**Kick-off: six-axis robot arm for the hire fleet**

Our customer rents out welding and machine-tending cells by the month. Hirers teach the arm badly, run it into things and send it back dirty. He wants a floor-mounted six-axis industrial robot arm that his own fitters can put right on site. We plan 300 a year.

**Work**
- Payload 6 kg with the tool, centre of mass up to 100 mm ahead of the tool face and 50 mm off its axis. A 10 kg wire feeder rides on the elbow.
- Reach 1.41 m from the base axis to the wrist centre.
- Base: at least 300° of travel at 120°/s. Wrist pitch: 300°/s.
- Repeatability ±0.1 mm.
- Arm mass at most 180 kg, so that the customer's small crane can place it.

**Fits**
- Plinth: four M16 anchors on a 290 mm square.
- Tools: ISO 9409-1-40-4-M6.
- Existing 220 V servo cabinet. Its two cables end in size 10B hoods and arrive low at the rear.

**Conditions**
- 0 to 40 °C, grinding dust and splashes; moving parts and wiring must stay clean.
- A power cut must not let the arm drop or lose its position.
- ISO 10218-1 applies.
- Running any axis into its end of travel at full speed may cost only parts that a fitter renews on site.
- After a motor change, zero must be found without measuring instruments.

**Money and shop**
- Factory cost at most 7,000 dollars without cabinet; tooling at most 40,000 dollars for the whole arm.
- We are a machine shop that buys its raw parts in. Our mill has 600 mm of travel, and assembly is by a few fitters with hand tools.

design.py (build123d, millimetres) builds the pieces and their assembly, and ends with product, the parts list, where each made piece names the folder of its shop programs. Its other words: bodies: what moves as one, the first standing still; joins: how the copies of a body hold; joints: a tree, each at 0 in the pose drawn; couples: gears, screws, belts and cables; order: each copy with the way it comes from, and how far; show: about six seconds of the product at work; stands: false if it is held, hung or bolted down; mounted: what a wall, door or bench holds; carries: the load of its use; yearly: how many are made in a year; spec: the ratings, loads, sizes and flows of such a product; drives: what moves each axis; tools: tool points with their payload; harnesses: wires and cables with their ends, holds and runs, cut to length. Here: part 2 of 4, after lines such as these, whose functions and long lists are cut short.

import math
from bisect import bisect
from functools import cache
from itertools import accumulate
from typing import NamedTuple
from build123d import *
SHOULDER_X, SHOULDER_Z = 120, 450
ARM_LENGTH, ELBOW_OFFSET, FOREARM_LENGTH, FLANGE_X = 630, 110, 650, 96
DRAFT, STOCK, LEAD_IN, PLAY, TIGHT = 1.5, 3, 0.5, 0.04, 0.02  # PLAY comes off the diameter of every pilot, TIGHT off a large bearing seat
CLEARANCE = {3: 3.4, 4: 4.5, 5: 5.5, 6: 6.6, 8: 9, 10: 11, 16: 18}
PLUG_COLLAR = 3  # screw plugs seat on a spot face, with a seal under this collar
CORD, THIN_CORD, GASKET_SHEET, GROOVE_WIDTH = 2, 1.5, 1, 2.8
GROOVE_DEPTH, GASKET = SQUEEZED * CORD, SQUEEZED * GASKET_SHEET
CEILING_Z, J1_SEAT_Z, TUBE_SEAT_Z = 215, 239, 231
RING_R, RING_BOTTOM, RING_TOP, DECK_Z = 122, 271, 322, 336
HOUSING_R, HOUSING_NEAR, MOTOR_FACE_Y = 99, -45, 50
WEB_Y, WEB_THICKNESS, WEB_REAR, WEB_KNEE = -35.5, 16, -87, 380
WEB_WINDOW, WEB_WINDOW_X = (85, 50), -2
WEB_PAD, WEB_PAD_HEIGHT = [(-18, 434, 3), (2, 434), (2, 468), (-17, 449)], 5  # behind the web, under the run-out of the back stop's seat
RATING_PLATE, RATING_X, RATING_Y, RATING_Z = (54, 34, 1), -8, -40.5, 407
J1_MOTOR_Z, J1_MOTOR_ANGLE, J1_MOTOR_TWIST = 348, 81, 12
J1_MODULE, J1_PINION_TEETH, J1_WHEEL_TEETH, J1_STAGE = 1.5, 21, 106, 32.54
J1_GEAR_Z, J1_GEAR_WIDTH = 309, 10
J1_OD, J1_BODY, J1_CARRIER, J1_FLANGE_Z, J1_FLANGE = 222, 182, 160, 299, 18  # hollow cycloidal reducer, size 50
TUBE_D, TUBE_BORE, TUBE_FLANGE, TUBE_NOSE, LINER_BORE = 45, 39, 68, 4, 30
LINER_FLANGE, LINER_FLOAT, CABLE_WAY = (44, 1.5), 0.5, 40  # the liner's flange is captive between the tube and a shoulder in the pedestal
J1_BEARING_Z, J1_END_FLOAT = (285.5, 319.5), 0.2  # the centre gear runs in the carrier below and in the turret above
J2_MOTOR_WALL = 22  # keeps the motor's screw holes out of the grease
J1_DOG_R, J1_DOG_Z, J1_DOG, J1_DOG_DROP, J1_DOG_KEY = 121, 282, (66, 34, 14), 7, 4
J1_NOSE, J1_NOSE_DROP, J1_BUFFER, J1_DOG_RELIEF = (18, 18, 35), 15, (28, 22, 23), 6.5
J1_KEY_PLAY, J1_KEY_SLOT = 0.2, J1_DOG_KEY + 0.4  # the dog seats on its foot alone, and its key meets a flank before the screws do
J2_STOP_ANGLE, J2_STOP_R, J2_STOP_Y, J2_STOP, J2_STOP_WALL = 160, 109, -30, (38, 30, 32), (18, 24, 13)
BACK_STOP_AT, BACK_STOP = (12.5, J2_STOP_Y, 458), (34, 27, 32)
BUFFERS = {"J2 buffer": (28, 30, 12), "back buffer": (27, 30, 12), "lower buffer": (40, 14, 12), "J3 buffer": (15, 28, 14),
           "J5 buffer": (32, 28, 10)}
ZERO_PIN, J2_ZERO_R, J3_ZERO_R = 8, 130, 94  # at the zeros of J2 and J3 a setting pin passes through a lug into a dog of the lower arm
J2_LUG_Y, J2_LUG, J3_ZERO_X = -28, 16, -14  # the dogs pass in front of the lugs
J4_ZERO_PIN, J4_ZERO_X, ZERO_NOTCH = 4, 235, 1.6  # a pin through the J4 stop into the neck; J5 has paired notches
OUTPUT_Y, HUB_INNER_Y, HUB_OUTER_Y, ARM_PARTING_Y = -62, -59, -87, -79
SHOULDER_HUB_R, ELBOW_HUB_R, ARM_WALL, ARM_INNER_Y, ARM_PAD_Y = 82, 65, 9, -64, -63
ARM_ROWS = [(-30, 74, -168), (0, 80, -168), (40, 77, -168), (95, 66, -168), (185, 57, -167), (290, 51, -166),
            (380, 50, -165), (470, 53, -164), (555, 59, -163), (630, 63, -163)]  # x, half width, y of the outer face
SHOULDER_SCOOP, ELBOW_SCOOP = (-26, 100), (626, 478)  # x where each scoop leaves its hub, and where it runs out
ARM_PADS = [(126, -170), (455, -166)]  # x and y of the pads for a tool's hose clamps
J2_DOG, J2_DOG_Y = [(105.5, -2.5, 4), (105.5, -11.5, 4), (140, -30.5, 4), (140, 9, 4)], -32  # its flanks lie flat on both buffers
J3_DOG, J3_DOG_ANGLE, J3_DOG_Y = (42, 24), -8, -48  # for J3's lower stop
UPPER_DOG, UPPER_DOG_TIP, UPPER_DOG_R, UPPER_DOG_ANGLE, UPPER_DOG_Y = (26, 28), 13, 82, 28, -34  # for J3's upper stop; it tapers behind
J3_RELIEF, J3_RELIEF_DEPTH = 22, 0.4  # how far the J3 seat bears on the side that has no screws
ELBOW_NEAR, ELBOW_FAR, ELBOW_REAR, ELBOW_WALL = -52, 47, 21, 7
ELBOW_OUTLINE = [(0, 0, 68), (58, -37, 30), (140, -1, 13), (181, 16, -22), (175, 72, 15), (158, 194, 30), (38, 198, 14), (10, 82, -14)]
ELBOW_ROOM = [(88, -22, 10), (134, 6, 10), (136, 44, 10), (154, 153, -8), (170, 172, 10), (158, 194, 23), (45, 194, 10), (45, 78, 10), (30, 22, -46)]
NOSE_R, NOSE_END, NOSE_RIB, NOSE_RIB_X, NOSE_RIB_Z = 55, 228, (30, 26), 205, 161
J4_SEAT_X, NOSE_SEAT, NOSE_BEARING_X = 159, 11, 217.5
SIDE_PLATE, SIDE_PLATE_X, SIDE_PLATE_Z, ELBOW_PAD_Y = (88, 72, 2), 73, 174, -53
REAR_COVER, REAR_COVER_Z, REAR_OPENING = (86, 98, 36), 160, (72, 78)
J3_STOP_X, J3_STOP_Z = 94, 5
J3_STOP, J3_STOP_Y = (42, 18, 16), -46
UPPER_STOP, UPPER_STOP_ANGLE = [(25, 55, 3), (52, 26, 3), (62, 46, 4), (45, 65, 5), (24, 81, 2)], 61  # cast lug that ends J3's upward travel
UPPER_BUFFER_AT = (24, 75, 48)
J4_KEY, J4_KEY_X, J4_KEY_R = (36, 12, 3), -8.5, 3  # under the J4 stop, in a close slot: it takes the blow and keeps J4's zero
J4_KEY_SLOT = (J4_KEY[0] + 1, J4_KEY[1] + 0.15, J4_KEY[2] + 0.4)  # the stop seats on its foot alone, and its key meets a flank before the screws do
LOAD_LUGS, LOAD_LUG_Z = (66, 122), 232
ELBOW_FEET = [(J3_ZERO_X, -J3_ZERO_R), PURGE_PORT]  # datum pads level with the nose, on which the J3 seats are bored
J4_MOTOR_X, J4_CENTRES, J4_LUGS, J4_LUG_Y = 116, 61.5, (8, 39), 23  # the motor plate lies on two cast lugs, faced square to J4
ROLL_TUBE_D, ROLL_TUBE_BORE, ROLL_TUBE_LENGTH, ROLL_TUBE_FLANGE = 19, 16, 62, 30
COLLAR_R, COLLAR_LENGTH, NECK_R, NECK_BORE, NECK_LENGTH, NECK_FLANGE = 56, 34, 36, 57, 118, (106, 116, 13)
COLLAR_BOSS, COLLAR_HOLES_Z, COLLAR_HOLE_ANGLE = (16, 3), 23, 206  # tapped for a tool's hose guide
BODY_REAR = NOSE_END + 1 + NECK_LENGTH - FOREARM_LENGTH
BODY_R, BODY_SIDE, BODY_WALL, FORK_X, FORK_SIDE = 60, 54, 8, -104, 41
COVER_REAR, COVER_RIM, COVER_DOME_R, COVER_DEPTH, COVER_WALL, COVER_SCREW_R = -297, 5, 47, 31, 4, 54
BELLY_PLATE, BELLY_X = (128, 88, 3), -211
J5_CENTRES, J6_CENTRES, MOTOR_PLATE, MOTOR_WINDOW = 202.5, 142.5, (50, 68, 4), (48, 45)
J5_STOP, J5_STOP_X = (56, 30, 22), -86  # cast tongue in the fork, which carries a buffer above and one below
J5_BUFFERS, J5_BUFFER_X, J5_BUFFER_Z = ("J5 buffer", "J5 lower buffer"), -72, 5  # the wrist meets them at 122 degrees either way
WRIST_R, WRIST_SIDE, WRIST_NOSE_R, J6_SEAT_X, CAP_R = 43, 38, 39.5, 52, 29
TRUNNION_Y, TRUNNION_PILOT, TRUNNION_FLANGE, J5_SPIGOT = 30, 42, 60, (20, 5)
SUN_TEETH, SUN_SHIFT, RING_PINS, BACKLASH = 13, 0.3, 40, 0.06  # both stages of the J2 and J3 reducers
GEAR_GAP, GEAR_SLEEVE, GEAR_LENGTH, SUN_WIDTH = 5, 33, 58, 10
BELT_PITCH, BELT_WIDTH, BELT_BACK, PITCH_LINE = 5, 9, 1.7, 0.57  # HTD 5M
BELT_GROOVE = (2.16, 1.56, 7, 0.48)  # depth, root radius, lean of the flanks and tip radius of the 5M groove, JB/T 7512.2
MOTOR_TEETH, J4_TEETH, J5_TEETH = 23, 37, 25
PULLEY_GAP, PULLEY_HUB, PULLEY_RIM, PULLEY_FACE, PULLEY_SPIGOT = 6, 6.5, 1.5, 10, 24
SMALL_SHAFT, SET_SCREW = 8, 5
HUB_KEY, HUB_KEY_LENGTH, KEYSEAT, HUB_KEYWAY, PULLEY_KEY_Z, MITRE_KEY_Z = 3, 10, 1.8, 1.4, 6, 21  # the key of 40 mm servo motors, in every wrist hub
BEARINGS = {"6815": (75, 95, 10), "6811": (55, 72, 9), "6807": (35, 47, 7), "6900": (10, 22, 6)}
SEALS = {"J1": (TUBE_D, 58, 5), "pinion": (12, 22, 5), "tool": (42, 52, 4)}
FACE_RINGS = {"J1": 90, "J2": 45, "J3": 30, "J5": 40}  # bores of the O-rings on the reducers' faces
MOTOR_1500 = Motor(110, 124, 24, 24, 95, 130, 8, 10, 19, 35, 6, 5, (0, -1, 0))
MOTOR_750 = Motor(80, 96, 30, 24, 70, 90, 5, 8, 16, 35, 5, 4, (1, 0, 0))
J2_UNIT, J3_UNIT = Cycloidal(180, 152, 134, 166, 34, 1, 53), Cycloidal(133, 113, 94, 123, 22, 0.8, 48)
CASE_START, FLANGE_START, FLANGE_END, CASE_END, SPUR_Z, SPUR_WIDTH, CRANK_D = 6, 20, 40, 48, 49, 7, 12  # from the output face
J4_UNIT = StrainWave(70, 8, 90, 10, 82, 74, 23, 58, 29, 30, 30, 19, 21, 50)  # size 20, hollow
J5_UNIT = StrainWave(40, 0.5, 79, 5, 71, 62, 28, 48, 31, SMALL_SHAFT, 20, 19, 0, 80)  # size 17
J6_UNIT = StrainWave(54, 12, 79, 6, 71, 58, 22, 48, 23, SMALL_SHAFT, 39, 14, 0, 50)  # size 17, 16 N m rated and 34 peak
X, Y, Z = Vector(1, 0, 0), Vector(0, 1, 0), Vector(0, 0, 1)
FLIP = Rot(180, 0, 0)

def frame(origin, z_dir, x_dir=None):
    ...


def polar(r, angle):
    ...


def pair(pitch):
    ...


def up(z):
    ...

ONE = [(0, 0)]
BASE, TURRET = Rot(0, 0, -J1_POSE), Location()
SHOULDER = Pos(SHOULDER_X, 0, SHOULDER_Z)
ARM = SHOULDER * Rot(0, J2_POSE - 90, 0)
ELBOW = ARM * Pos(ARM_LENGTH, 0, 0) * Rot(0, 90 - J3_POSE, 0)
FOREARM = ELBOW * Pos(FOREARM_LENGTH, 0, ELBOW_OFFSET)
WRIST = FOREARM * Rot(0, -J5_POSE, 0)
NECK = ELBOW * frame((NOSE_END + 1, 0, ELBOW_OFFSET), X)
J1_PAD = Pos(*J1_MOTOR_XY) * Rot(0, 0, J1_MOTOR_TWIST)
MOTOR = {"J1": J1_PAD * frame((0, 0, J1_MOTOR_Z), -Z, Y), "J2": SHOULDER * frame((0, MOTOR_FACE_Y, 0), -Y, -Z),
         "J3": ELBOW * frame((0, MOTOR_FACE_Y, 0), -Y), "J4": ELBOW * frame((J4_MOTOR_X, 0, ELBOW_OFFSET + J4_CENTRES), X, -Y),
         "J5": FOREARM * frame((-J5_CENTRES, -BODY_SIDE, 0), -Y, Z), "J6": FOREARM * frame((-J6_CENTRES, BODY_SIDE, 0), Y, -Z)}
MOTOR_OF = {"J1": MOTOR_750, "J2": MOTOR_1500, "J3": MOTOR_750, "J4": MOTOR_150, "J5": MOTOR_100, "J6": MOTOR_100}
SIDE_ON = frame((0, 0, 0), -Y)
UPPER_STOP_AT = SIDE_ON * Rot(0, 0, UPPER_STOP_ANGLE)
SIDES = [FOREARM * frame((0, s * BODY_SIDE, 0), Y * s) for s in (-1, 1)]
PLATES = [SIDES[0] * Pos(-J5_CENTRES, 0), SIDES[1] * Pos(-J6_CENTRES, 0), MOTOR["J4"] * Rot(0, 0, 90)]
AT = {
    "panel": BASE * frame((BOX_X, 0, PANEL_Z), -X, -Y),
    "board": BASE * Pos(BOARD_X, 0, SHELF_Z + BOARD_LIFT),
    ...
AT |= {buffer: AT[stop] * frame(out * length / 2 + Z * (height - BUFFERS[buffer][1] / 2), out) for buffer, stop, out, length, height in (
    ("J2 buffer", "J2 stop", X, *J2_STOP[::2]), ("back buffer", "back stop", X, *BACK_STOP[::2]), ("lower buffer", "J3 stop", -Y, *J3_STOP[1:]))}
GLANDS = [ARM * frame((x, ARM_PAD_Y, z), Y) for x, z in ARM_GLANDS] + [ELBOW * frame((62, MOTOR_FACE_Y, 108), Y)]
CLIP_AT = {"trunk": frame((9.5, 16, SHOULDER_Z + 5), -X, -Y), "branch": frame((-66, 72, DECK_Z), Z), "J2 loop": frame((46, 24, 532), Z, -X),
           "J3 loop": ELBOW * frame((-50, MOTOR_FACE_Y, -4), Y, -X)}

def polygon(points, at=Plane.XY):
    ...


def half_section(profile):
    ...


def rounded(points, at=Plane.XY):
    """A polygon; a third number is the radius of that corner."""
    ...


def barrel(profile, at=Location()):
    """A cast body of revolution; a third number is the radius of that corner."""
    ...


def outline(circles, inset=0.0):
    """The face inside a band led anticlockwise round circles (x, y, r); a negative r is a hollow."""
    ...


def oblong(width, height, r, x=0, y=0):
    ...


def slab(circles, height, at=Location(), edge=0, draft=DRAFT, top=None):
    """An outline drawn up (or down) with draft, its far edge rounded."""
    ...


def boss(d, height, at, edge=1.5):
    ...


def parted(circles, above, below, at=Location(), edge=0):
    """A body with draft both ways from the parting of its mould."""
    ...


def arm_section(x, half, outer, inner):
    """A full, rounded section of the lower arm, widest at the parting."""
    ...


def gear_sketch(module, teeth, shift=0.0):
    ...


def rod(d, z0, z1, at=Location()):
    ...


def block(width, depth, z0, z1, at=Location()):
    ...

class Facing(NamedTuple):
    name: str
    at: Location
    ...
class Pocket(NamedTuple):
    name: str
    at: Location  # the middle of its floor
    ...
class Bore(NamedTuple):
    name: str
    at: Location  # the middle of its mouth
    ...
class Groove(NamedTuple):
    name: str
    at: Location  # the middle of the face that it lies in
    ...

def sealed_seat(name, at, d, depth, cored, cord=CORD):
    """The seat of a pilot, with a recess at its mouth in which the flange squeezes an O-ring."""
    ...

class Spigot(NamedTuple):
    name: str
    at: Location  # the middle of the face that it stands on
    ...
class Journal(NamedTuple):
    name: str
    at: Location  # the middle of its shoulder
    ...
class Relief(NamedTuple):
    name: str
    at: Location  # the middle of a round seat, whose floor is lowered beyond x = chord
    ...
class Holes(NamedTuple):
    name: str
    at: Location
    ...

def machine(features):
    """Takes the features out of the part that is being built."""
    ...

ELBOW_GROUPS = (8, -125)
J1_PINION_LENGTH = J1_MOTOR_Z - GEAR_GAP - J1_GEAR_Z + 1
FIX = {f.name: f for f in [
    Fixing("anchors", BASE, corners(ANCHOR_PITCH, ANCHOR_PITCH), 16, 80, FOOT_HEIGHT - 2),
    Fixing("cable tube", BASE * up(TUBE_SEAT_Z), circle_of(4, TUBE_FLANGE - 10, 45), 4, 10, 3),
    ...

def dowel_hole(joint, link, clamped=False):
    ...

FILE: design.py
# ---------------------------------------------------------------- turret
J2_AXIS = SHOULDER * frame((0, 0, 0), Y, -Z)


def upright(points, y, thickness):
    """A wall of the turret, with draft from the top of the ring."""
    lean = 300 * math.tan(math.radians(1.1))
    wedge = polygon([(y - thickness / 2, RING_TOP), (y + thickness / 2, RING_TOP), (y + thickness / 2 - lean, RING_TOP + 300),
                     (y - thickness / 2 + lean, RING_TOP + 300)], Plane.YZ.offset(-300))
    return (Solid.extrude(rounded(points, Plane.XZ.offset(100)), Y * 200) & Solid.extrude(wedge, X * 600)).solid()


@cache
def turret_skin():
    near, far = HOUSING_NEAR - STOCK + 1, MOTOR_FACE_Y + STOCK - 1
    shelf = [(-128, -116, 5), (-82, -148, 5), (-42, -72, 5), (-82, -28, 5)]
    with BuildPart() as skin:
        add(barrel([(0, near - 2), (HOUSING_R, near, 4), (HOUSING_R, 2, 30), (HOUSING_R - 20, far, 6), (0, far + 6)], J2_AXIS))  # shoulder housing
        add(slab(oblong(70, 76, 16, 83, 2), 100, up(RING_TOP - 2), top=oblong(100, 76, 16, 100, 2)))  # column
        fillet(skin.edges(Select.NEW), 3)
        add(barrel([(0, RING_BOTTOM - STOCK), (RING_R - 1.2, RING_BOTTOM - STOCK), (RING_R, RING_TOP), (RING_R - 3, RING_TOP + 4, 3), (108, RING_TOP + 5, 3),
                    (104, DECK_Z - 5, 3), (90, DECK_Z - 4, 3), (86, DECK_Z, 3), (0, DECK_Z)], Rot(0, 0, J1_MOTOR_ANGLE)))  # ring and stepped deck
        fillet(skin.edges(Select.NEW), 3)
        web = upright([(WEB_REAR - 1, RING_TOP), (70, RING_TOP), (67, 476), (10, 476, 10), (WEB_REAR + 1, WEB_KNEE, 14)], WEB_Y, WEB_THICKNESS)
        window = outline(oblong(*WEB_WINDOW, 12, WEB_WINDOW_X, DECK_Z + WEB_WINDOW[1] / 2 - 0.5))
        add([web - Solid.extrude(Plane.XZ * window, -Y * 60), upright(WEB_PAD, WEB_Y + WEB_PAD_HEIGHT, WEB_THICKNESS)])
        add(slab(oblong(30, J1_DOG[0] + 6, 5, J1_DOG_R - 12), RING_BOTTOM - RING_TOP - 2, up(RING_TOP)))  # pad of the J1 dog
        add(slab(shelf, 4, up(RING_TOP)))  # shelf for a tool's hose clamp
        add(slab([(x, y, r - 4 * math.tan(math.radians(DRAFT))) for x, y, r in shelf], DECK_Z - RING_TOP - 4.5, up(RING_TOP + 4),
                 top=[(-92, -50, 4), (-51, -79, 4), (-46, -70, 4), (-82, -30, 4)]))
        add(slab(shelf, -30, up(RING_TOP), top=[(-92, -58, 5), (-58, -82, 5), (-52, -70, 5), (-82, -37, 5)]))
        add(parted(oblong(88, 88, 12), J1_MOTOR_Z + STOCK - RING_TOP, 26, J1_PAD * up(RING_TOP), edge=3))  # J1 motor pad
        add(slab(oblong(32, J2_LUG + 2, 8), 51, Pos(SHOULDER_X, J2_LUG_Y + J2_LUG / 2, 538), edge=5, top=oblong(19, J2_LUG - 1, 7)))  # lug for the J2 zero pin
        fillet(skin.edges(Select.NEW), 4)
        add(slab(oblong(40, 26, 6, 49, 24), 85, up(SHOULDER_Z), edge=2))  # post of the loop clip
        fillet(skin.edges(Select.NEW), 3)
        add(parted(oblong(44, 34, 3, 19, -27.5), 30, 22, up(SHOULDER_Z), edge=2))  # boss of the back stop
        add(parted(oblong(36, 44, 3, 25.5, 4), 16, 8, up(SHOULDER_Z), edge=2))  # pad of the trunk clip
        fillet(skin.edges(Select.NEW), 2.5)
        add(slab(oblong(J2_STOP[0] + 4, J2_STOP[1] + 12, 6, 0, 6), 24 + STOCK, AT["J2 stop"] * up(-24)))  # ear of the J2 stop
        add(slab(oblong(J2_STOP_WALL[0] + 2 * STOCK, J2_STOP_WALL[1] + 12, 4, -(J2_STOP[0] + J2_STOP_WALL[0]) / 2, 12), 22 + J2_STOP_WALL[2],
                 AT["J2 stop"] * up(-22), edge=2))  # its wall, which leans on the column
        add(slab(oblong(36, 20, 6, 7), 14, CLIP_AT["branch"] * up(-12)))
        add(barrel([(0, RING_BOTTOM - 5), (109.5, RING_BOTTOM - 5), (108.5, J1_FLANGE_Z - STOCK, 3), (81, J1_FLANGE_Z - STOCK, 3),
                    (80, RING_TOP - STOCK, 3), (0, RING_TOP - STOCK)]), mode=Mode.SUBTRACT)
    return skin.part


@cache
def turret_room():  # grease room of J2
    seat = OUTPUT_Y + FLANGE_END - STOCK
    return barrel([(0, -82), (87.5, -80), (87.5, seat, 3), (68, seat, 3), (70, 0), (67, MOTOR_FACE_Y - J2_MOTOR_WALL, 4),
                   (44, MOTOR_FACE_Y - J2_MOTOR_WALL, 3), (44, 80), (0, 81)], J2_AXIS)


def motor_seat(joint, link, wall, cored=0):
    return [*sealed_seat(f"{joint} motor", link.inverse() * MOTOR[joint] * FLIP, MOTOR_OF[joint].pilot, wall, cored), FIX[f"{joint} motor"].tapped(link)]


def stop_seat(name, size, side):
    """The corner in which a stop block of J2 stands: the wall behind it takes the blow, and the shoulder housing is on the given side."""
    (length, width, _), depth = size, J2_STOP_Y - HOUSING_NEAR
    return [Pocket(f"{name} seat", AT[name] * Pos(17, side * -5.7), length + 34, width + 12, 5.2, depth),
            Holes(f"corner of the {name} seat", AT[name] * up(depth), [(3 - length / 2, side * (width / 2 - 2.7))], 8, depth, "counterbore"), FIX[name].tapped(TURRET)]


J1_SHOULDER_Z = J1_BEARING_Z[1] + BEARINGS["6811"][2] + J1_END_FLOAT
J1_SEAL_Z = J1_SHOULDER_Z + 0.5
DRIFT_HOLES = Holes("drifting the reducer out", up(J1_FLANGE_Z) * FLIP, [polar(99, -44), polar(99, 171)], 6.8, DECK_Z - J1_FLANGE_Z)
TURRET_CUTS = [
    Facing("skirt", up(RING_BOTTOM) * FLIP, 2 * RING_R + 2, 2 * RING_R + 2),
    Bore("room for the J1 flange", up(RING_BOTTOM) * FLIP, J1_OD + 2, J1_FLANGE_Z - RING_BOTTOM, 158),
    Bore("J1 case seat", up(J1_FLANGE_Z) * FLIP, J1_BODY, 8, 158, True, cone=True),
    Bore("gear room", up(J1_FLANGE_Z + 8) * FLIP, 168, RING_TOP - J1_FLANGE_Z - 8),
    Bore("J1 bearing seat", up(RING_TOP) * FLIP, BEARINGS["6811"][1], J1_SHOULDER_Z - RING_TOP, 0, True),
    Bore("room over the inner ring", up(J1_SHOULDER_Z) * FLIP, BEARINGS["6811"][1] - 5, J1_SEAL_Z - J1_SHOULDER_Z),
    Bore("J1 seal seat", up(J1_SEAL_Z) * FLIP, *SEALS["J1"][1:], 0, True),
    Bore("cable way", up(J1_SEAL_Z + SEALS["J1"][2]) * FLIP, SEALS["J1"][1] - 4, DECK_Z - J1_SEAL_Z - SEALS["J1"][2] + 0.5),
    FIX["J1 case"].tapped(TURRET),
    Facing("shoulder, arm side", SHOULDER * frame((0, HOUSING_NEAR, 0), -Y), 2 * HOUSING_R + 2, 2 * HOUSING_R + 2),
    Bore("room for the J2 flange", J2_AXIS * up(HOUSING_NEAR) * FLIP, J2_UNIT.od + 2, OUTPUT_Y + FLANGE_END - HOUSING_NEAR, 132),
    Bore("J2 case seat", FIX["J2 case"].at, J2_UNIT.body, CASE_END - FLANGE_END + 1, 132, True, cone=True),
    FIX["J2 case"].tapped(TURRET),
    Bore("shoulder, motor side", J2_AXIS * up(MOTOR_FACE_Y + 6), 2 * HOUSING_R - 36, 6, 84),
    *motor_seat("J2", TURRET, J2_MOTOR_WALL + 1, 84), FIX["J2 grease"].tapped(TURRET, J2_MOTOR_WALL),
    Facing("J1 motor face", J1_PAD * up(J1_MOTOR_Z), 90, 90),
    Pocket("stub of the gate", Pos(-RING_R - 8, 0, RING_TOP - 14), 18, 50, 8.5, 15),  # leaves a small flat on the ring
    *motor_seat("J1", TURRET, 5), Bore("J1 pinion room", MOTOR["J1"] * up(5) * FLIP, 40, J1_MOTOR_Z - J1_GEAR_Z - 0.5),
    FIX["J1 grease"]._replace(at=up(DECK_Z)).tapped_from_behind(TURRET, DECK_Z - RING_TOP), FIX["J1 grease"].sunk(TURRET, 2, 16), DRIFT_HOLES,
    Pocket("rating plate seat", AT["rating plate"], RATING_PLATE[0] + 8, RATING_PLATE[1] + 8, 8.5, 2), FIX["rating plate"].tapped(TURRET),
    *stop_seat("J2 stop", J2_STOP, 1), *stop_seat("back stop", BACK_STOP, -1),
    Holes("J2 zero pin", frame((SHOULDER_X, J2_LUG_Y, SHOULDER_Z + J2_ZERO_R), -Y), ONE, ZERO_PIN, J2_LUG + 2, "ream", 1),
    Holes("keeper of the zero pin", frame((SHOULDER_X, J2_LUG_Y, 564), -Y), ONE, 5, J2_LUG + 2, "tap", 1),
    Pocket("trunk clip seat", CLIP_AT["trunk"] * Pos(6, 0), 40, 28, 6.5, 2), FIX["trunk clip"].tapped(TURRET),
    Pocket("branch clip seat", CLIP_AT["branch"] * Pos(5, 0), 40, 26, 6.5, 2), FIX["branch clip"].tapped(TURRET),
    Pocket("loop clip seat", CLIP_AT["J2 loop"] * Pos(3, 0), 46, 34, 6.5, 4), FIX["J2 loop clip"].tapped(TURRET),
    Pocket("J1 dog seat", AT["J1 dog"] * Pos(0, -5), J1_DOG[0] + 20, 32, 6.5, 3), FIX["J1 dog"].tapped(TURRET, 13),
    Pocket("slot for the dog's key", AT["J1 dog"] * Pos(0, -2, -J1_KEY_SLOT), J1_NOSE[0] + J1_KEY_PLAY, 34, 4.2, J1_KEY_SLOT + 3),
    Holes("zero mark seat", AT["zero mark"] * up(3), ONE, 26, 3, "counterbore"), FIX["zero mark"].tapped(TURRET, 8),
    FIX["sight hole"].sunk(TURRET, 2, 16), FIX["sight hole"].tapped(TURRET, 9),
]


def make_turret():
    with BuildPart() as part:
        add(turret_skin())
        add(turret_room(), mode=Mode.SUBTRACT)
        machine(TURRET_CUTS)
    return part.part


# ---------------------------------------------------------------- lower arm
def arm_hubs():
    return [barrel([(0, HUB_OUTER_Y), (r - 0.5, HUB_OUTER_Y, 3), (r, ARM_PARTING_Y), (r - 0.8, HUB_INNER_Y + STOCK), (0, HUB_INNER_Y + STOCK)],
                   frame((x, 0, 0), Y, X * s))
            for x, r, s in ((0, SHOULDER_HUB_R, -1), (ARM_LENGTH, ELBOW_HUB_R, 1))]

def arm_dogs():  # one meets both stops of J2, the others the lower and the upper stop of J3
    root = ARM_PAD_Y - 6
    shoulder, elbow = (frame((x, root, 0), Y) for x in (0, ARM_LENGTH))
    lower, upper = J3_STOP_Z - J3_STOP[1] / 2 - BUFFERS["lower buffer"][2], BUFFERS["J3 buffer"][2] - UPPER_BUFFER_AT[0]  # the flanks that strike
    return [slab(J2_DOG, J2_DOG_Y - root, shoulder, edge=2),
            slab(oblong(*J3_DOG, 4, -J3_STOP_X, lower - J3_DOG[1] / 2), J3_DOG_Y - root, elbow * Rot(0, 0, J3_DOG_ANGLE), edge=2),
            slab(oblong(*UPPER_DOG, 4, -UPPER_DOG_R, upper + UPPER_DOG[1] / 2), UPPER_DOG_Y - root, elbow * Rot(0, 0, UPPER_DOG_ANGLE), edge=2,
                 top=oblong(UPPER_DOG[0] - 2, UPPER_DOG_TIP, 4, -UPPER_DOG_R, upper + 1 + UPPER_DOG_TIP / 2))]


@cache
def arm_skin():
    with BuildPart() as skin:
        loft([Face(arm_section(x, half, outer, ARM_INNER_Y)) for x, half, outer in ARM_ROWS])
        for (foot, top), end in ((SHOULDER_SCOOP, -100), (ELBOW_SCOOP, ARM_LENGTH + 100)):
            extrude(polygon([(foot, -50), (foot, HUB_OUTER_Y + 3), (top, -170), (top, -180), (end, -180), (end, -50)]), 100, both=True, mode=Mode.SUBTRACT)
        add(arm_hubs())
        for x, y in ARM_PADS:
            add(slab(oblong(22, 46, 7), 11, frame((x, y + 9, 0), -Y), edge=1.5, draft=5))
            fillet(skin.edges(Select.NEW), 4)
        for at in GLANDS[:2]:
            add(boss(38, 8, ARM.inverse() * at * up(-6)))
        add(arm_dogs())
        fillet(skin.edges(Select.NEW), 1.5)
    return skin.part


@cache
def arm_room():
    with BuildPart() as room:
        loft([Face(arm_section(x, half - ARM_WALL, outer + ARM_WALL, ARM_INNER_Y - ARM_WALL)) for x, half, outer in ARM_ROWS])
        add(slab(oblong(60, 66, 20), 30, frame((ELBOW_SCOOP[1] + 50, -138, 0), -Y)))  # blunts the lip of the window
        add(arm_hubs(), mode=Mode.SUBTRACT)
        add(slab(oblong(90, 56, 10, 115, 8), 12, frame((0, ARM_INNER_Y - 2, 0), -Y), edge=3, draft=10), mode=Mode.SUBTRACT)  # thicker wall under the J2 dog
    return room.part


ARM_CUTS = [
    *(cut for joint, x, r, unit in (("J2", 0, SHOULDER_HUB_R, J2_UNIT), ("J3", ARM_LENGTH, ELBOW_HUB_R, J3_UNIT)) for cut in (
        Bore(f"{joint} hub", frame((x, HUB_INNER_Y + STOCK + 0.5, 0), Y), 2 * r + 1, STOCK + 0.5),
        Bore(f"{joint} output seat", frame((x, HUB_INNER_Y, 0), Y), unit.output, HUB_INNER_Y - OUTPUT_Y, 0, True),
        FIX[f"{joint} output"].clear_from_behind(ARM), FIX[f"{joint} output"].sunk(ARM, 8),
        FIX[f"{joint} outlet"].sunk(ARM, PLUG_COLLAR + 1), FIX[f"{joint} outlet"].tapped(ARM),
        Holes(f"{joint} grease way", ARM.inverse() * FIX[f"{joint} outlet"].at, ONE, 5, OUTPUT_Y - HUB_OUTER_Y + 1),
        dowel_hole(f"{joint} output", ARM, True))),
    # The two groups of J3 screws press off the axis. The seat is relieved opposite them, so that the face that bears is centred under them and stays shut.
    Relief("J3 output seat", frame((ARM_LENGTH, OUTPUT_Y, 0), Y) * Rot(0, 0, 180 - sum(ELBOW_GROUPS) / 2), J3_UNIT.output - LEAD_IN, J3_RELIEF, J3_RELIEF_DEPTH),
    Holes("J2 zero pin", frame((J2_ZERO_R, J2_DOG_Y, 0), Y), ONE, ZERO_PIN, 10, "ream"),
    Holes("J3 zero pin", frame((ARM_LENGTH - J3_ZERO_R, J3_DOG_Y, -J3_ZERO_X), Y), ONE, ZERO_PIN, 10, "ream"),
    *(Pocket("datum pad", frame((x, y, 0), -Y), 30, 54, 10.5, 2) for x, y in ARM_PADS),
    *(cut for at in GLANDS[:2] for cut in (Bore("gland seat", ARM.inverse() * at * up(2), 42, 2), Holes("gland", ARM.inverse() * at, ONE, 25, 13, "tap"))),
    *(Holes("hose clamp", frame((x, y, 0), -Y, Z), pair(25), 6, 13, "tap") for x, y in ARM_PADS),
    Pocket("stub of the gate", frame((0, ARM_PARTING_Y - 9, SHOULDER_HUB_R + 9.5), Y), 54, 22, 10.5, 29),  # leaves a small flat on the hub
    Holes("hose guide", frame((ARM_LENGTH + 54, HUB_OUTER_Y, -4), -Y), ONE, 6, 10, "tap"),
]


def make_lower_arm():
    with BuildPart() as part:
        add(arm_skin())
        add(arm_room(), mode=Mode.SUBTRACT)
        machine(ARM_CUTS)
    return part.part


# ---------------------------------------------------------------- elbow housing and its rear cover
J3_AXIS, J4_AXIS = frame((0, 0, 0), Y, -X), frame((0, 0, ELBOW_OFFSET), X, Z)
J3_SEAT_Y = OUTPUT_Y + FLANGE_END


def elbow_bevels(inset=0):
    """The two slopes under the chin, on the arm's side."""
    return [block(400, 400, -inset, 100, frame((115, ELBOW_NEAR, -16), Vector(u, -lean, w), Vector(w, 0, -u)))
            for (u, w), lean in ((polar(1, -95), 1.15), (polar(1, -45), 0.6))]


@cache
def elbow_skin():
    local = lambda name: ELBOW.inverse() * AT[name]
    with BuildPart() as skin:
        add(parted(ELBOW_OUTLINE, -ELBOW_NEAR, ELBOW_FAR, SIDE_ON, edge=11))
        add([bevel - rod(140, J3_SEAT_Y - STOCK, 60, J3_AXIS) for bevel in elbow_bevels()], mode=Mode.SUBTRACT)
        add(barrel([(0, 120), (42, 120), (NOSE_R, 160, 40), (NOSE_R, NOSE_END + 2), (0, NOSE_END + 3.5)], J4_AXIS))  # nose round the J4 reducer
        fillet(skin.edges(Select.NEW), 4)
        add(parted(UPPER_STOP, UPPER_BUFFER_AT[2] + BUFFERS["J3 buffer"][1] / 2, 12, UPPER_STOP_AT))
        add(parted(oblong(24, 54, 11, J3_ZERO_X, 15 - J3_ZERO_R), 24, 36, SIDE_ON, edge=2))  # lug for the J3 zero pin
        add(parted([(183, 166, 16), (178, 188, 14)], 24, 24, SIDE_ON, edge=9))  # swell in front of the motor's pulley
        add(parted(oblong(*NOSE_RIB, 5, NOSE_RIB_X, NOSE_RIB_Z), 11, 11, SIDE_ON, edge=4))  # rib on the nose
        fillet(skin.edges(Select.NEW), 2.5)
        add(barrel([(0, -62), (71, -62), (69.5, J3_SEAT_Y - STOCK), (0, J3_SEAT_Y - STOCK)], J3_AXIS), mode=Mode.SUBTRACT)
        add(barrel([(0, 30), (66, 30), (65, MOTOR_FACE_Y + STOCK, 2), (0, MOTOR_FACE_Y + STOCK)], J3_AXIS))  # J3 motor pad
        add([boss(15, NOSE_R + 2 - y, frame((x, y, z), Y)) for (x, z), y in zip(ELBOW_FEET, (34, ELBOW_FAR - 2))])
        add([boss(d, 9, ELBOW.inverse() * at * up(-6)) for d, at in ((36, GLANDS[2]), (32, AT["belt port"]))])
        add(slab(oblong(SIDE_PLATE[0] + 2, SIDE_PLATE[1] + 2, 6), -ELBOW_PAD_Y + 2, local("side plate") * up(ELBOW_PAD_Y), draft=1.1))
        add(parted(oblong(20, REAR_COVER[1] + 2, 4, ELBOW_REAR + 7, REAR_COVER_Z), REAR_COVER[0] / 2 + 1, REAR_COVER[0] / 2 + 1, SIDE_ON, edge=2))
        add(slab(oblong(68, 27, 4, -21), 14, local("J4 stop") * up(-12)))
        add(slab([(-12, 0, 10), (12, 0, 10)], 5, local("elbow bracket") * FLIP * up(ELBOW_WALL - 3), edge=1))
        fillet(skin.edges(Select.NEW), 4)
        add(boss(22, 14, frame((164, -40, 81), -Y), 3))
        fillet(skin.edges(Select.NEW), 4)
        for x in LOAD_LUGS:
            add(parted([(x - 3, 212, 5), (x + 32, 215, 4), (x + 4, LOAD_LUG_Z - 2, 4), (x - 3, LOAD_LUG_Z - 2, 4)], 34, 34, SIDE_ON, edge=2))
            fillet(skin.edges(Select.NEW), 4)
    return skin.part


@cache
def elbow_room():
    with BuildPart() as room:
        add(parted(ELBOW_ROOM, -ELBOW_NEAR - ELBOW_WALL, ELBOW_FAR - ELBOW_WALL, SIDE_ON, edge=6))
        add(elbow_bevels(ELBOW_WALL), mode=Mode.SUBTRACT)
        add(slab(oblong(70, 70, 8, -4, -14), -30, ELBOW.inverse() * AT["J3 stop"] * up(10), edge=4), mode=Mode.SUBTRACT)  # boss behind the J3 stop
        for side in (-Y, Y):  # lugs of the motor plate
            lug = frame(Vector(J4_MOTOR_X + MOTOR_PLATE[2] + (J4_LUGS[0] - 2) / 2, 0, ELBOW_OFFSET + J4_CENTRES) + side * (J4_LUG_Y + 26), side)
            add(slab(oblong(J4_LUGS[0] + 3, J4_LUGS[1] + 1, 3), -26, lug), mode=Mode.SUBTRACT)
            fillet(room.edges(Select.NEW), 3)
        add(barrel([(0, J4_SEAT_X - 24), (32, J4_SEAT_X - 24), (32, J4_SEAT_X + STOCK), (43, J4_SEAT_X + STOCK), (43, NOSE_END + 30), (0, NOSE_END + 31)], J4_AXIS))
        add(parted(oblong(60, REAR_OPENING[1], 12, ELBOW_REAR, REAR_COVER_Z), REAR_OPENING[0] / 2, REAR_OPENING[0] / 2, SIDE_ON, edge=10.5))
        add(slab(oblong(SIDE_PLATE[0] - 16, SIDE_PLATE[1] - 16, 11), 35, ELBOW.inverse() * AT["side plate"] * up(-15)))
    return room.part


@cache
def elbow_grease_room():
    return barrel([(0, -50), (49, -50), (51, 0), (50, MOTOR_FACE_Y - 18, 3), (32, MOTOR_FACE_Y - 18), (31, 72), (0, 72)], J3_AXIS)


ELBOW_CUTS = [
    Facing("J3 motor face and gland seat", frame((8, MOTOR_FACE_Y, 30), Y), 152, 198),
    *motor_seat("J3", ELBOW, 19, 60), FIX["J3 grease"].tapped(ELBOW, 18), FIX["J3 loop clip"].tapped(ELBOW),
    Holes("datum pads", frame((0, NOSE_R + 3, 0), Y), [(x, -z) for x, z in ELBOW_FEET], 20, 3, "counterbore"),
    FIX["purge port"].tapped(ELBOW, NOSE_R - ELBOW_FAR + ELBOW_WALL),
    Holes("gland", ELBOW.inverse() * GLANDS[2], ONE, 25, 13, "tap"),
    Bore("belt port face", ELBOW.inverse() * AT["belt port"] * up(4), 36, 4), Holes("belt port", ELBOW.inverse() * AT["belt port"], ONE, 25, 15, "tap"),
    Holes("J3 zero pin", frame((J3_ZERO_X, NOSE_R, -J3_ZERO_R), Y), ONE, ZERO_PIN, NOSE_R + 25, "ream"),
    Pocket("face of the upper stop", UPPER_STOP_AT * Pos(UPPER_BUFFER_AT) * Pos(-7, 0, -BUFFERS["J3 buffer"][1] / 2 - 2), 14, 30, 6.2, BUFFERS["J3 buffer"][1] + 2),
    FIX["J3 buffer"].tapped(ELBOW),
    Bore("J3 flange face", J3_AXIS * up(J3_SEAT_Y - STOCK) * FLIP, 138, STOCK, 96),
    Bore("J3 case seat", J3_AXIS * up(J3_SEAT_Y) * FLIP, J3_UNIT.body, CASE_END - FLANGE_END + 1, 96, True, cone=True), FIX["J3 case"].tapped(ELBOW),
    Pocket("side plate face", ELBOW.inverse() * AT["side plate"], SIDE_PLATE[0] + 8, SIDE_PLATE[1] + 8, 10.5, 2), FIX["side plate"].tapped(ELBOW, ELBOW_WALL + 1),
    Pocket("seat of the motor plate", ELBOW.inverse() * FIX["J4 plate"].at * Pos(1, 0), MOTOR_PLATE[0] + 4, MOTOR_PLATE[1] + 3, 10.2),
    FIX["J4 plate"].tapped(ELBOW, J4_LUGS[0]),
    Pocket("J3 stop seat", ELBOW.inverse() * AT["J3 stop"] * Pos(0, -14), J3_STOP[0] + 10, J3_STOP[1] + 28, 4.2, J3_STOP_Y - ELBOW_NEAR),  # its upper wall takes the blow
    FIX["J3 stop"].tapped(ELBOW),
    Pocket("J4 stop seat", ELBOW.inverse() * AT["J4 stop"] * Pos(-21, 0), 76, 35, 8.5, 2), FIX["J4 stop"].tapped(ELBOW), FIX["J4 mark"].tapped(ELBOW),
    Pocket("slot for the J4 stop's key", ELBOW.inverse() * AT["J4 stop"] * Pos(J4_KEY_X, 0, -J4_KEY_SLOT[2]), *J4_KEY_SLOT[:2], J4_KEY_R + 0.2, J4_KEY_SLOT[2]),
    FIX["elbow bracket"].sunk(ELBOW, 2), FIX["elbow bracket"].clear(ELBOW),
    Facing("nose", J4_AXIS * up(NOSE_END), 2 * NOSE_R + 2, 2 * NOSE_R + 2),
    Bore("room for the J4 flange", J4_AXIS * up(NOSE_END), J4_UNIT.od + 1, NOSE_END - J4_SEAT_X, 60),
    Bore("nose bearing seat", J4_AXIS * up(NOSE_END), BEARINGS["6815"][1], NOSE_SEAT, 86, True),
    Bore("J4 case seat", J4_AXIS * up(J4_SEAT_X), J4_UNIT.back, 15, 60, True), FIX["J4 case"].tapped(ELBOW),
    Pocket("rear cover face", ELBOW.inverse() * AT["rear cover"], REAR_COVER[0] + 14, REAR_COVER[1] + 12, 10.5), FIX["rear cover"].tapped(ELBOW),
    Facing("load lugs", Pos(sum(LOAD_LUGS) / 2, 0, LOAD_LUG_Z), 90, 70, 2),
    Holes("extra load", up(LOAD_LUG_Z), [(x, y) for x in LOAD_LUGS for y in (-22, 22)], 6, 10, "tap"),
    FIX["nose rib"].sunk(ELBOW, 2), FIX["nose rib"].tapped(ELBOW),
]


def make_elbow_housing():
    with BuildPart() as part:
        add(elbow_skin())
        add([elbow_room(), elbow_grease_room()], mode=Mode.SUBTRACT)
        machine(ELBOW_CUTS)
    return part.part


def rear_cover_skin():
    width, height, depth = REAR_COVER
    return slab(oblong(width, height, 10), depth + 2, up(-2), edge=7, top=oblong(width - 12, height - 20, 10))


def rear_cover_room():
    width, height, depth = REAR_COVER
    return slab(oblong(width - 9, height - 9, 28), depth + 2 - COVER_WALL, up(-2), edge=4, top=oblong(width - 20, height - 27, 16))


REAR_COVER_CUTS = [Facing("rim", FLIP, REAR_COVER[0] + 2, REAR_COVER[1] + 2, 2), FIX["rear cover"].clear_from_behind(AT["rear cover"] * up(GASKET)),
                   FIX["rear cover"].sunk(AT["rear cover"] * up(GASKET), 28)]


def make_rear_cover():
    with BuildPart() as part:
        add(rear_cover_skin())
        add(rear_cover_room(), mode=Mode.SUBTRACT)
        machine(REAR_COVER_CUTS)
    return part.part


# ---------------------------------------------------------------- neck
NECK_SEAT = J4_SEAT_X + J4_UNIT.output_end - NOSE_END - 1
NECK_SPIGOT, NECK_TAIL, NECK_SHOULDER = 68, NECK_SEAT - 3, 81  # the tail reaches through the nose bearing to the reducer
NECK_JOURNAL, NECK_BEARING_Z = BEARINGS["6815"][0] + TIGHT, NOSE_BEARING_X - NOSE_END - 1


@cache
def neck_skin():
    width, height, thickness = NECK_FLANGE
    back, front = NECK_LENGTH - thickness - 1.5, NECK_LENGTH + 6
    between = lambda z0, z1: parted(oblong(200, z1 - z0, 2, 0, (z0 + z1) / 2), 70, 70, SIDE_ON)
    with BuildPart() as skin:
        extrude(rounded([(width / 2, -height / 2, 14), (width / 2 + 4, 0), (width / 2, height / 2, 14), (-width / 2, height / 2, 14),
                         (-width / 2 - 4, 0), (-width / 2, -height / 2, 14)]), front, dir=Z)
        add(between(back, NECK_LENGTH + STOCK + 0.5), mode=Mode.INTERSECT)  # flange, with draft
        add(barrel([(0, NECK_TAIL - 10), (NECK_SHOULDER / 2, NECK_TAIL - 10), (NECK_SHOULDER / 2 + 1, -STOCK - 0.5, 3), (COLLAR_R, -STOCK),
                    (COLLAR_R, COLLAR_LENGTH, 5), (NECK_R + 8, COLLAR_LENGTH + 2, 3),
                    (NECK_R + 7, COLLAR_LENGTH + 10, 3), (NECK_R, COLLAR_LENGTH + 13, 6), (NECK_R, front + 5), (0, front + 5)], Rot(0, 0, 90)))
        fillet([e for e in skin.edges(Select.NEW) if e.center().Z < back + 4], 4)
        add(between(NECK_TAIL - STOCK - 0.5, front), mode=Mode.INTERSECT)  # draft on both ends
        add(boss(COLLAR_BOSS[0], COLLAR_BOSS[1] + 3, frame((0, COLLAR_R - 3, COLLAR_HOLES_Z), Y)))
    return skin.part


@cache
def neck_room():
    floor = NECK_SEAT + FIX["J4 output"].grip + 1.5
    return barrel([(0, NECK_TAIL - 26), (8, NECK_TAIL - 25), (8, floor), (NECK_BORE / 2, floor, 2), (NECK_BORE / 2, 10, 6), (45, 12, 4), (45, COLLAR_LENGTH - 9, 4),
                   (NECK_BORE / 2, COLLAR_LENGTH - 2, 8), (NECK_BORE / 2, NECK_LENGTH + 35), (0, NECK_LENGTH + 36)])


NECK_CUTS = [
    Facing("tail", up(NECK_TAIL) * FLIP, NECK_SHOULDER + 4, NECK_SHOULDER + 4, 3.5),
    Journal("tail", up(NECK_BEARING_Z - 1) * FLIP, BEARINGS["6815"][0] - LEAD_IN, NECK_BEARING_Z - NECK_TAIL, NECK_SHOULDER + 10),  # leads the bearing on
    Journal("collar", FLIP, NECK_SHOULDER, 1 - NECK_BEARING_Z, 2 * COLLAR_R + 2),
    Journal("nose bearing journal", up(NECK_BEARING_Z + BEARINGS["6815"][2]) * FLIP, NECK_JOURNAL, BEARINGS["6815"][2] + 1, NECK_SHOULDER + 10, True),
    Bore("J4 output seat", up(NECK_TAIL) * FLIP, J4_UNIT.output, NECK_SEAT - NECK_TAIL, 0, True),
    Bore("roll tube seat", up(NECK_SEAT) * FLIP, ROLL_TUBE_FLANGE, 2, 0, True),
    Bore("cable way", up(NECK_SEAT + 2) * FLIP, 22, FIX["J4 output"].grip),
    FIX["J4 output"].clear_from_behind(NECK), FIX["J4 output"].sunk(NECK, 4, 11),
    Spigot("forearm spigot", up(NECK_LENGTH), NECK_SPIGOT - PLAY, 3, 152),
    FIX["forearm"].clear_from_behind(NECK), FIX["forearm"].sunk(NECK, 3),
    FIX["J4 dog"].sunk(NECK, 2), FIX["J4 dog"].tapped(NECK), dowel_hole("J4 output", NECK, True), dowel_hole("forearm", NECK, True),
    Holes("J4 zero pin", frame((-COLLAR_R, 0, J4_ZERO_X - NOSE_END - 1), -X), ONE, J4_ZERO_PIN, 6, "ream"),
    Holes("hose guide", frame((0, COLLAR_R + COLLAR_BOSS[1], COLLAR_HOLES_Z), Y), ONE, 5, 8, "tap"),
    Holes("stay of the hose guide", Rot(0, 0, COLLAR_HOLE_ANGLE) * frame((COLLAR_R, 0, COLLAR_HOLES_Z), X), ONE, 4, 6, "tap"),
]


def make_neck():
    with BuildPart() as part:
        add(neck_skin())
        add(neck_room(), mode=Mode.SUBTRACT)
        machine(NECK_CUTS)
    return part.part


# ---------------------------------------------------------------- forearm body and side covers
@cache
def forearm_skin():
    length = BODY_R + 10 - BODY_REAR + 4
    with BuildPart() as skin:
        extrude(Plane.XZ * outline([(0, 0, BODY_R), (BODY_REAR - 20, BODY_R - 5, 5), (BODY_REAR - 20, 5 - BODY_R, 5)]), 70, both=True)
        add(parted(oblong(length, 2 * BODY_SIDE + 7, 6, BODY_R + 10 - length / 2), 70, 70), mode=Mode.INTERSECT)
        for reach in (70, -70):  # the fork
            add(slab(oblong(200, 2 * FORK_SIDE, 14, FORK_X + 100), reach, draft=-1.1), mode=Mode.SUBTRACT)
        add(parted(oblong(*J5_STOP[:2], 11, J5_STOP_X), J5_STOP[2] / 2, J5_STOP[2] / 2, edge=9))
        fillet(skin.edges(Select.NEW), 6)
        add(slab(oblong(BELLY_PLATE[0] + 2, BELLY_PLATE[1] + 2, 8), 6, FOREARM.inverse() * AT["belly"] * up(-4)))
    return skin.part


@cache
def forearm_room():
    with BuildPart() as room:
        extrude(Plane.YZ.offset(BODY_REAR + 16) * outline(oblong(2 * (BODY_SIDE - BODY_WALL), 2 * BODY_R - 14, 16)), FORK_X - BODY_REAR - 23, dir=X)
        fillet(room.edges().group_by(Axis.X)[0] + room.edges().group_by(Axis.X)[-1], 4)
        add(barrel([(0, -25), (NECK_BORE / 2, -25), (NECK_BORE / 2, 30), (0, 31)], frame((BODY_REAR, 0, 0), -X)))
        add(slab(oblong(BELLY_PLATE[0] - 24, BELLY_PLATE[1] - 24, 10), 35, FOREARM.inverse() * AT["belly"] * up(-15)))
    return room.part


FOREARM_CUTS = [
    *(cut for side, plate, seat in zip(SIDES, PLATES, ("J5 case seat", "fork bearing seat")) for cut in (
        Facing("cover face", FOREARM.inverse() * side * Pos((BODY_REAR + BODY_R) / 2 - 2, 0), BODY_R - BODY_REAR + 8, 2 * BODY_R + 2, 3.5),
        Bore(seat, FOREARM.inverse() * side, J5_UNIT.body, BODY_SIDE - FORK_SIDE + 1, 0, True),
        Pocket("motor window", FOREARM.inverse() * plate * up(-BODY_WALL - 1), *MOTOR_WINDOW, 5.5, BODY_WALL + 1),
        Pocket("way for its sockets", FOREARM.inverse() * plate * up(-BODY_WALL - 1), 18, 62, 5.5, BODY_WALL + 1))),
    *(FIX[name].tapped(FOREARM) for name in ("near cover", "far cover")), *(FIX[name].tapped(FOREARM, BODY_WALL) for name in ("J5 plate", "J6 plate")),
    *(FIX[name].tapped(FOREARM, BODY_SIDE - FORK_SIDE) for name in ("J5 case", "bearing seat")), FIX["forearm bracket"].clear(FOREARM),
    Facing("neck face", frame((BODY_REAR, 0, 0), -X), 2 * BODY_SIDE + 8, 2 * BODY_R + 2, 4),
    Bore("neck seat", frame((BODY_REAR, 0, 0), -X), NECK_SPIGOT, 4, 54, True), FIX["forearm"].tapped(FOREARM), dowel_hole("forearm", FOREARM),
    Facing("belly face", FOREARM.inverse() * AT["belly"], BELLY_PLATE[0] + 4, BELLY_PLATE[1] + 4, 2), FIX["belly"].tapped(FOREARM),
    *(cut for name in J5_BUFFERS for cut in (  # the shoulder behind each buffer takes the blow
        Pocket(f"{name} seat", FOREARM.inverse() * AT[name] * Pos(8, 0), BUFFERS["J5 buffer"][0] + 16, BUFFERS["J5 buffer"][1] + 16, 6.2, 7),
        FIX[name].tapped(FOREARM))),
    Pocket("J5 zero notch", frame((BODY_R - 1, (FORK_SIDE + BODY_SIDE) / 2, 0), X), BODY_SIDE - FORK_SIDE + 3, ZERO_NOTCH, ZERO_NOTCH / 2 - 0.02, 1),
]


def make_forearm_body():
    with BuildPart() as part:
        add(forearm_skin())
        add(forearm_room(), mode=Mode.SUBTRACT)
        machine(FOREARM_CUTS)
    return part.part


def cover_outline(inset, r):
    return [(0, 0, BODY_R - inset), *((COVER_REAR + inset + r, s * (BODY_R - inset - r), r) for s in (1, -1))]


DOME_INSET = BODY_R - COVER_DOME_R
DIMPLES = [Pos(x, y, COVER_DEPTH + 2) * FLIP for x, y in (polar(COVER_DOME_R + 4, -40), polar(COVER_DOME_R + 4, 40), (COVER_REAR + DOME_INSET - 6, 0))]


def side_cover_skin():
    with BuildPart() as skin:
        add(slab(cover_outline(0, 16), COVER_RIM + 2, up(-2), edge=1.5))
        add(slab(cover_outline(DOME_INSET - 1, 16), COVER_DEPTH, edge=12, draft=4))
        fillet(skin.edges(Select.NEW), 2)
        add([boss(26, 13, at, 3) for at in DIMPLES], mode=Mode.SUBTRACT)
    return skin.part


def side_cover_room():
    room = slab(cover_outline(DOME_INSET + COVER_WALL - 1, 12), COVER_DEPTH - COVER_WALL + 2, up(-2), edge=8, draft=4)
    return room.cut(*(boss(26 + 2 * COVER_WALL, 13 + COVER_WALL, at, 6) for at in DIMPLES))


SIDE_COVER_CUTS = [Facing("rim", Pos((COVER_REAR + BODY_R) / 2, 0) * FLIP, BODY_R - COVER_REAR + 2, 2 * BODY_R + 2, 2),
                   FIX["near cover"].sunk(SIDES[0] * up(GASKET), 4), FIX["near cover"].clear_from_behind(SIDES[0] * up(GASKET))]


def make_side_cover():
    with BuildPart() as part:
        add(side_cover_skin())
        add(side_cover_room(), mode=Mode.SUBTRACT)
        machine(SIDE_COVER_CUTS)
    return part.part


# ---------------------------------------------------------------- wrist housing
ACROSS, ALONG = frame((0, 0, 0), Y, -X), frame((0, 0, 0), X)


@cache
def wrist_skin():
    with BuildPart() as skin:
        add(rod(2 * WRIST_R, -50, 50, ACROSS))
        add(rod(2 * WRIST_NOSE_R, 0, 70, ALONG))
        fillet(skin.edges(Select.NEW), 2.5)
        add(parted(oblong(120, 2 * (WRIST_SIDE + STOCK), 1, J6_SEAT_X + STOCK - 60), 50, 50), mode=Mode.INTERSECT)  # draft on the three faces
    return skin.part


@cache
def wrist_room():
    with BuildPart() as room:
        add(barrel([(0, -19), (31, -19, 5), (31, 17, 5), (18, 17), (18, WRIST_SIDE + 25), (0, WRIST_SIDE + 26)], ACROSS))
        add(barrel([(0, 0), (12, 0), (21, 14), (21, J6_SEAT_X + 25), (0, J6_SEAT_X + 26)], ALONG))
    return room.part


J5_DOWEL = dowel_hole("J5 output", WRIST, True)
WRIST_CUTS = [
    *(Facing("side", frame((8, s * WRIST_SIDE, 0), Y * s), 2 * WRIST_R + 18, 2 * WRIST_R + 2) for s in (-1, 1)),
    Bore("room for the J5 case", frame((0, -WRIST_SIDE, 0), -Y), J5_UNIT.body + 2, 7.5),
    Bore("J5 output face", frame((0, 7.5 - WRIST_SIDE, 0), -Y), J5_UNIT.output + 1, 2.5), FIX["J5 output"].clear_from_behind(WRIST),
    Groove("J5 face O-ring", WRIST.inverse() * FIX["J5 output"].at * FLIP, FACE_RINGS["J5"]),
    Bore("trunnion flange", frame((0, WRIST_SIDE, 0), Y), TRUNNION_FLANGE + 1, WRIST_SIDE - TRUNNION_Y, 32),
    *sealed_seat("trunnion", frame((0, TRUNNION_Y, 0), Y), TRUNNION_PILOT, 14, 32, THIN_CORD),
    Bore("face under the J5 screws", WRIST.inverse() * FIX["J5 output"].at * up(FIX["J5 output"].grip + 4), TRUNNION_PILOT - 1, 4),
    Bore("J5 spigot seat", WRIST.inverse() * FIX["J5 output"].at * up(FIX["J5 output"].grip), J5_SPIGOT[0], FIX["J5 output"].grip + 1, 0, True),  # in line with the trunnion's
    Bore("mouth of the J5 spigot seat", WRIST.inverse() * FIX["J5 output"].at * FLIP, J5_SPIGOT[0] + 1, LEAD_IN),
    FIX["trunnion"].tapped(WRIST),
    Facing("nose", ALONG * up(J6_SEAT_X), 2 * WRIST_NOSE_R + 2, 2 * WRIST_NOSE_R + 2),
    *sealed_seat("J6 case", ALONG * up(J6_SEAT_X), J6_UNIT.back, J6_UNIT.back_length + 1, 38, THIN_CORD), FIX["J6 case"].tapped(WRIST),
    FIX["wrist grease"].sunk(WRIST, 2), FIX["wrist grease"].tapped(WRIST, 11),
    J5_DOWEL, J5_DOWEL._replace(name="vent of the J5 dowel", d=J5_DOWEL.drilled()[0], depth=7, kind="drill"),  # leaves no skin behind the pin
]


def make_wrist_housing():
    with BuildPart() as part:
        add(wrist_skin())
        add(wrist_room(), mode=Mode.SUBTRACT)
        machine(WRIST_CUTS)
    return part.part


# ---------------------------------------------------------------- turned pieces: sections as (r, z) or (r, z, chamfer)
def pilot(d):
    return (d - PLAY * (2 if d > 160 else 1)) / 2


def turned(section, features=()):
    with BuildPart() as part:
        revolve(half_section(section), Axis.Z)
        if features:
            machine(features)
    return part.part


TUBE_AT, TUBE_LENGTH, TUBE_CONE = BASE * up(TUBE_SEAT_Z), DECK_Z + 3 - TUBE_SEAT_Z, (41.6, 4.7)  # the cone leads the lip seal on, DIN 3760
CABLE_TUBE = [(TUBE_BORE / 2, -TUBE_NOSE, 1), (TUBE_D / 2, -TUBE_NOSE, 1), (TUBE_D / 2, 0), (pilot(TUBE_FLANGE), 0, LEAD_IN), (pilot(TUBE_FLANGE), 3),
              (TUBE_D / 2, 3), (TUBE_D / 2, TUBE_LENGTH - TUBE_CONE[1]), (TUBE_CONE[0] / 2, TUBE_LENGTH), (TUBE_BORE / 2, TUBE_LENGTH, 0.3)]
CABLE_TUBE_CUTS = [FIX["cable tube"].clear_from_behind(TUBE_AT)]


def make_cable_tube():
    return turned(CABLE_TUBE, CABLE_TUBE_CUTS)


LINER_PRESS = 0.15  # holds the liner while the tube is fitted
TUBE_LINER = [(LINER_BORE / 2, -14, 3), ((TUBE_BORE + LINER_PRESS) / 2, -14, LEAD_IN), ((TUBE_BORE + LINER_PRESS) / 2, 0), (LINER_FLANGE[0] / 2, 0),
              (LINER_FLANGE[0] / 2, LINER_FLANGE[1], LEAD_IN), (LINER_BORE / 2, LINER_FLANGE[1], 3)]


def make_tube_liner():  # narrows the tube's lower mouth and keeps the loose wires off the steel
    return turned(TUBE_LINER)


BOOT_NECK = 20.5  # a cable tie closes it on the 20 mm conduit
J1_BOOT = [(27.5, 0), (35, 0), (35, 3), (30, 3), (30, 7), (BOOT_NECK / 2 + 2.5, 25), (BOOT_NECK / 2 + 2.5, 37), (BOOT_NECK / 2, 37),
           (BOOT_NECK / 2, 24), (27.5, 6)]


def make_j1_boot():  # moulded; closes the top of the cable tube, and turns with the turret
    return turned(J1_BOOT)


ROLL_TUBE = [(ROLL_TUBE_BORE / 2, 0, LEAD_IN), (pilot(ROLL_TUBE_FLANGE), 0, 0.3), (pilot(ROLL_TUBE_FLANGE), 2), (ROLL_TUBE_D / 2, 2),
             (ROLL_TUBE_D / 2, ROLL_TUBE_LENGTH, 0.3), (ROLL_TUBE_BORE / 2, ROLL_TUBE_LENGTH, LEAD_IN)]


def make_roll_tube():
    return turned(ROLL_TUBE)


KEY_LENGTH, KEYWAY_LENGTH, KEY_Z = 20, 24, 17  # DIN 6885


def keyway_top(motor):
    return motor.shaft / 2 + motor.key / 2 - 0.2


def input_gear_section(motor, module, teeth, shift, length, width):
    bore, hole, floor = motor.shaft / 2, CLEARANCE[motor.end_screw] / 2, motor.shaft_length - GEAR_GAP
    sleeve, tip, relief = bore + 5, module * (teeth / 2 + 1 + shift), keyway_top(motor) + 0.6
    neck = min(sleeve, module * (teeth / 2 - 1.25 + shift) - 0.2)
    waist = [(sleeve, GEAR_SLEEVE, 3), (neck, GEAR_SLEEVE)] if neck < sleeve else []
    return [(bore, 0, LEAD_IN), (sleeve, 0, LEAD_IN), *waist, (neck, length - width), (tip, length - width), (tip, length, LEAD_IN),
            (hole, length), (hole, floor),
            (bore, floor), (bore, KEYWAY_LENGTH + 3), (relief, KEYWAY_LENGTH + 3), (relief, KEYWAY_LENGTH), (bore, KEYWAY_LENGTH)]


INPUT_GEARS = {"J1": (MOTOR_750, J1_MODULE, J1_PINION_TEETH, 0, J1_PINION_LENGTH, J1_GEAR_WIDTH + 2),
               "J2": (MOTOR_1500, J2_UNIT.module, SUN_TEETH, SUN_SHIFT, GEAR_LENGTH, SUN_WIDTH),
               "J3": (MOTOR_750, J3_UNIT.module, SUN_TEETH, SUN_SHIFT, GEAR_LENGTH, SUN_WIDTH)}


def input_gear(motor, module, teeth, shift, length, width):
    with BuildPart() as part:
        revolve(half_section(input_gear_section(motor, module, teeth, shift, length, width)), Axis.Z)
        with BuildSketch(Plane.XY.offset(length - width)):
            Circle(module * teeth)
            add(gear_sketch(module, teeth, shift), mode=Mode.SUBTRACT)
        extrude(amount=width, mode=Mode.SUBTRACT)
        Box(keyway_top(motor), motor.key, KEYWAY_LENGTH + 1, align=(Align.MIN, Align.CENTER, Align.MIN), mode=Mode.SUBTRACT)
    return part.part

def make_j1_pinion():
    return input_gear(*INPUT_GEARS["J1"])


def make_j2_input_gear():
    return input_gear(*INPUT_GEARS["J2"])


def make_j3_input_gear():
    return input_gear(*INPUT_GEARS["J3"])


PULLEY_PRESS = 0.07  # interference of the second flange


def pulley_r(teeth):
    return round(teeth * BELT_PITCH / 2 / math.pi - PITCH_LINE, 2)


def pulley_section(teeth, bore, flanged):
    r, hub, rim = pulley_r(teeth), bore / 2 + 6, PULLEY_HUB + PULLEY_RIM
    top = rim + PULLEY_FACE
    end = [((PULLEY_SPIGOT + PULLEY_PRESS) / 2, top), ((PULLEY_SPIGOT + PULLEY_PRESS) / 2, top + PULLEY_RIM, 0.3),
           (bore / 2, top + PULLEY_RIM)] if flanged else [(bore / 2, top)]
    return [(bore / 2, 0, 0.3), (hub, 0, LEAD_IN), (hub, PULLEY_HUB), (r + 3, PULLEY_HUB), (r + 3, rim), (r, rim), (r, top), *end]


def set_screw_hole(d, bore, z):
    return Holes("set screw", frame((bore / 2 + 6, 0, z), X), ONE, d, 8, "tap")


def keyseat(d, z):
    return Pocket("keyseat", frame((d / 2 - KEYSEAT, 0, z), X, Z), HUB_KEY_LENGTH, HUB_KEY, HUB_KEY / 2 - 0.02, KEYSEAT)


def keyway(bore, length):
    return block(bore / 2 + HUB_KEYWAY, HUB_KEY + PLAY, 0, length, Pos((bore / 2 + HUB_KEYWAY) / 2, 0))


PULLEY_LENGTH = PULLEY_HUB + PULLEY_FACE + 2 * PULLEY_RIM


def groove_side(teeth, offset=0):
    """One side of a belt groove on the x axis, moved into the groove by offset: the two ends of its flank, and the end of its tip radius."""
    (depth, root, lean, tip), r = BELT_GROOVE, pulley_r(teeth)
    centre, along, across = Vector(r - depth + root, 0), Vector(*polar(1, lean)), Vector(*polar(1, lean + 90))
    start = centre + across * (root + tip)
    flank = math.sqrt((r - tip) ** 2 - start.dot(across) ** 2) - start.dot(along)
    foot = centre + across * (root - offset)
    return [foot, foot + along * flank, (start + along * flank).normalized() * (r + offset)]


def belt_groove(teeth):
    (depth, _, _, tip), (foot, top, crest) = BELT_GROOVE, groove_side(teeth)
    with BuildSketch() as groove:
        with BuildLine():
            Line(foot, top)
            RadiusArc(top, crest, -tip)
            Polyline(crest, crest + X, (crest.X + 1, 0))
            mirror(about=Plane.XZ)
            ThreePointArc(foot, (pulley_r(teeth) - depth, 0), (foot.X, -foot.Y))
        make_face()
    return groove.sketch


def pulley(teeth, bore, flanged=False):
    with BuildPart() as part:
        revolve(half_section(pulley_section(teeth, bore, flanged)), Axis.Z)
        add(keyway(bore, PULLEY_LENGTH), mode=Mode.SUBTRACT)
        with BuildSketch(Plane.XY.offset(PULLEY_HUB + PULLEY_RIM)):
            with PolarLocations(0, teeth):
                add(belt_groove(teeth))
        extrude(amount=PULLEY_FACE, mode=Mode.SUBTRACT)
        machine([set_screw_hole(3, bore, PULLEY_HUB / 2)])
    return part.part


def make_small_pulley():
    return pulley(MOTOR_TEETH, SMALL_SHAFT, flanged=True)


def make_open_pulley():  # has no second flange, so that its belt slides on
    return pulley(MOTOR_TEETH, SMALL_SHAFT)


def make_j4_pulley():
    return pulley(J4_TEETH, J4_UNIT.shaft)


def make_j5_pulley():
    return pulley(J5_TEETH, SMALL_SHAFT)
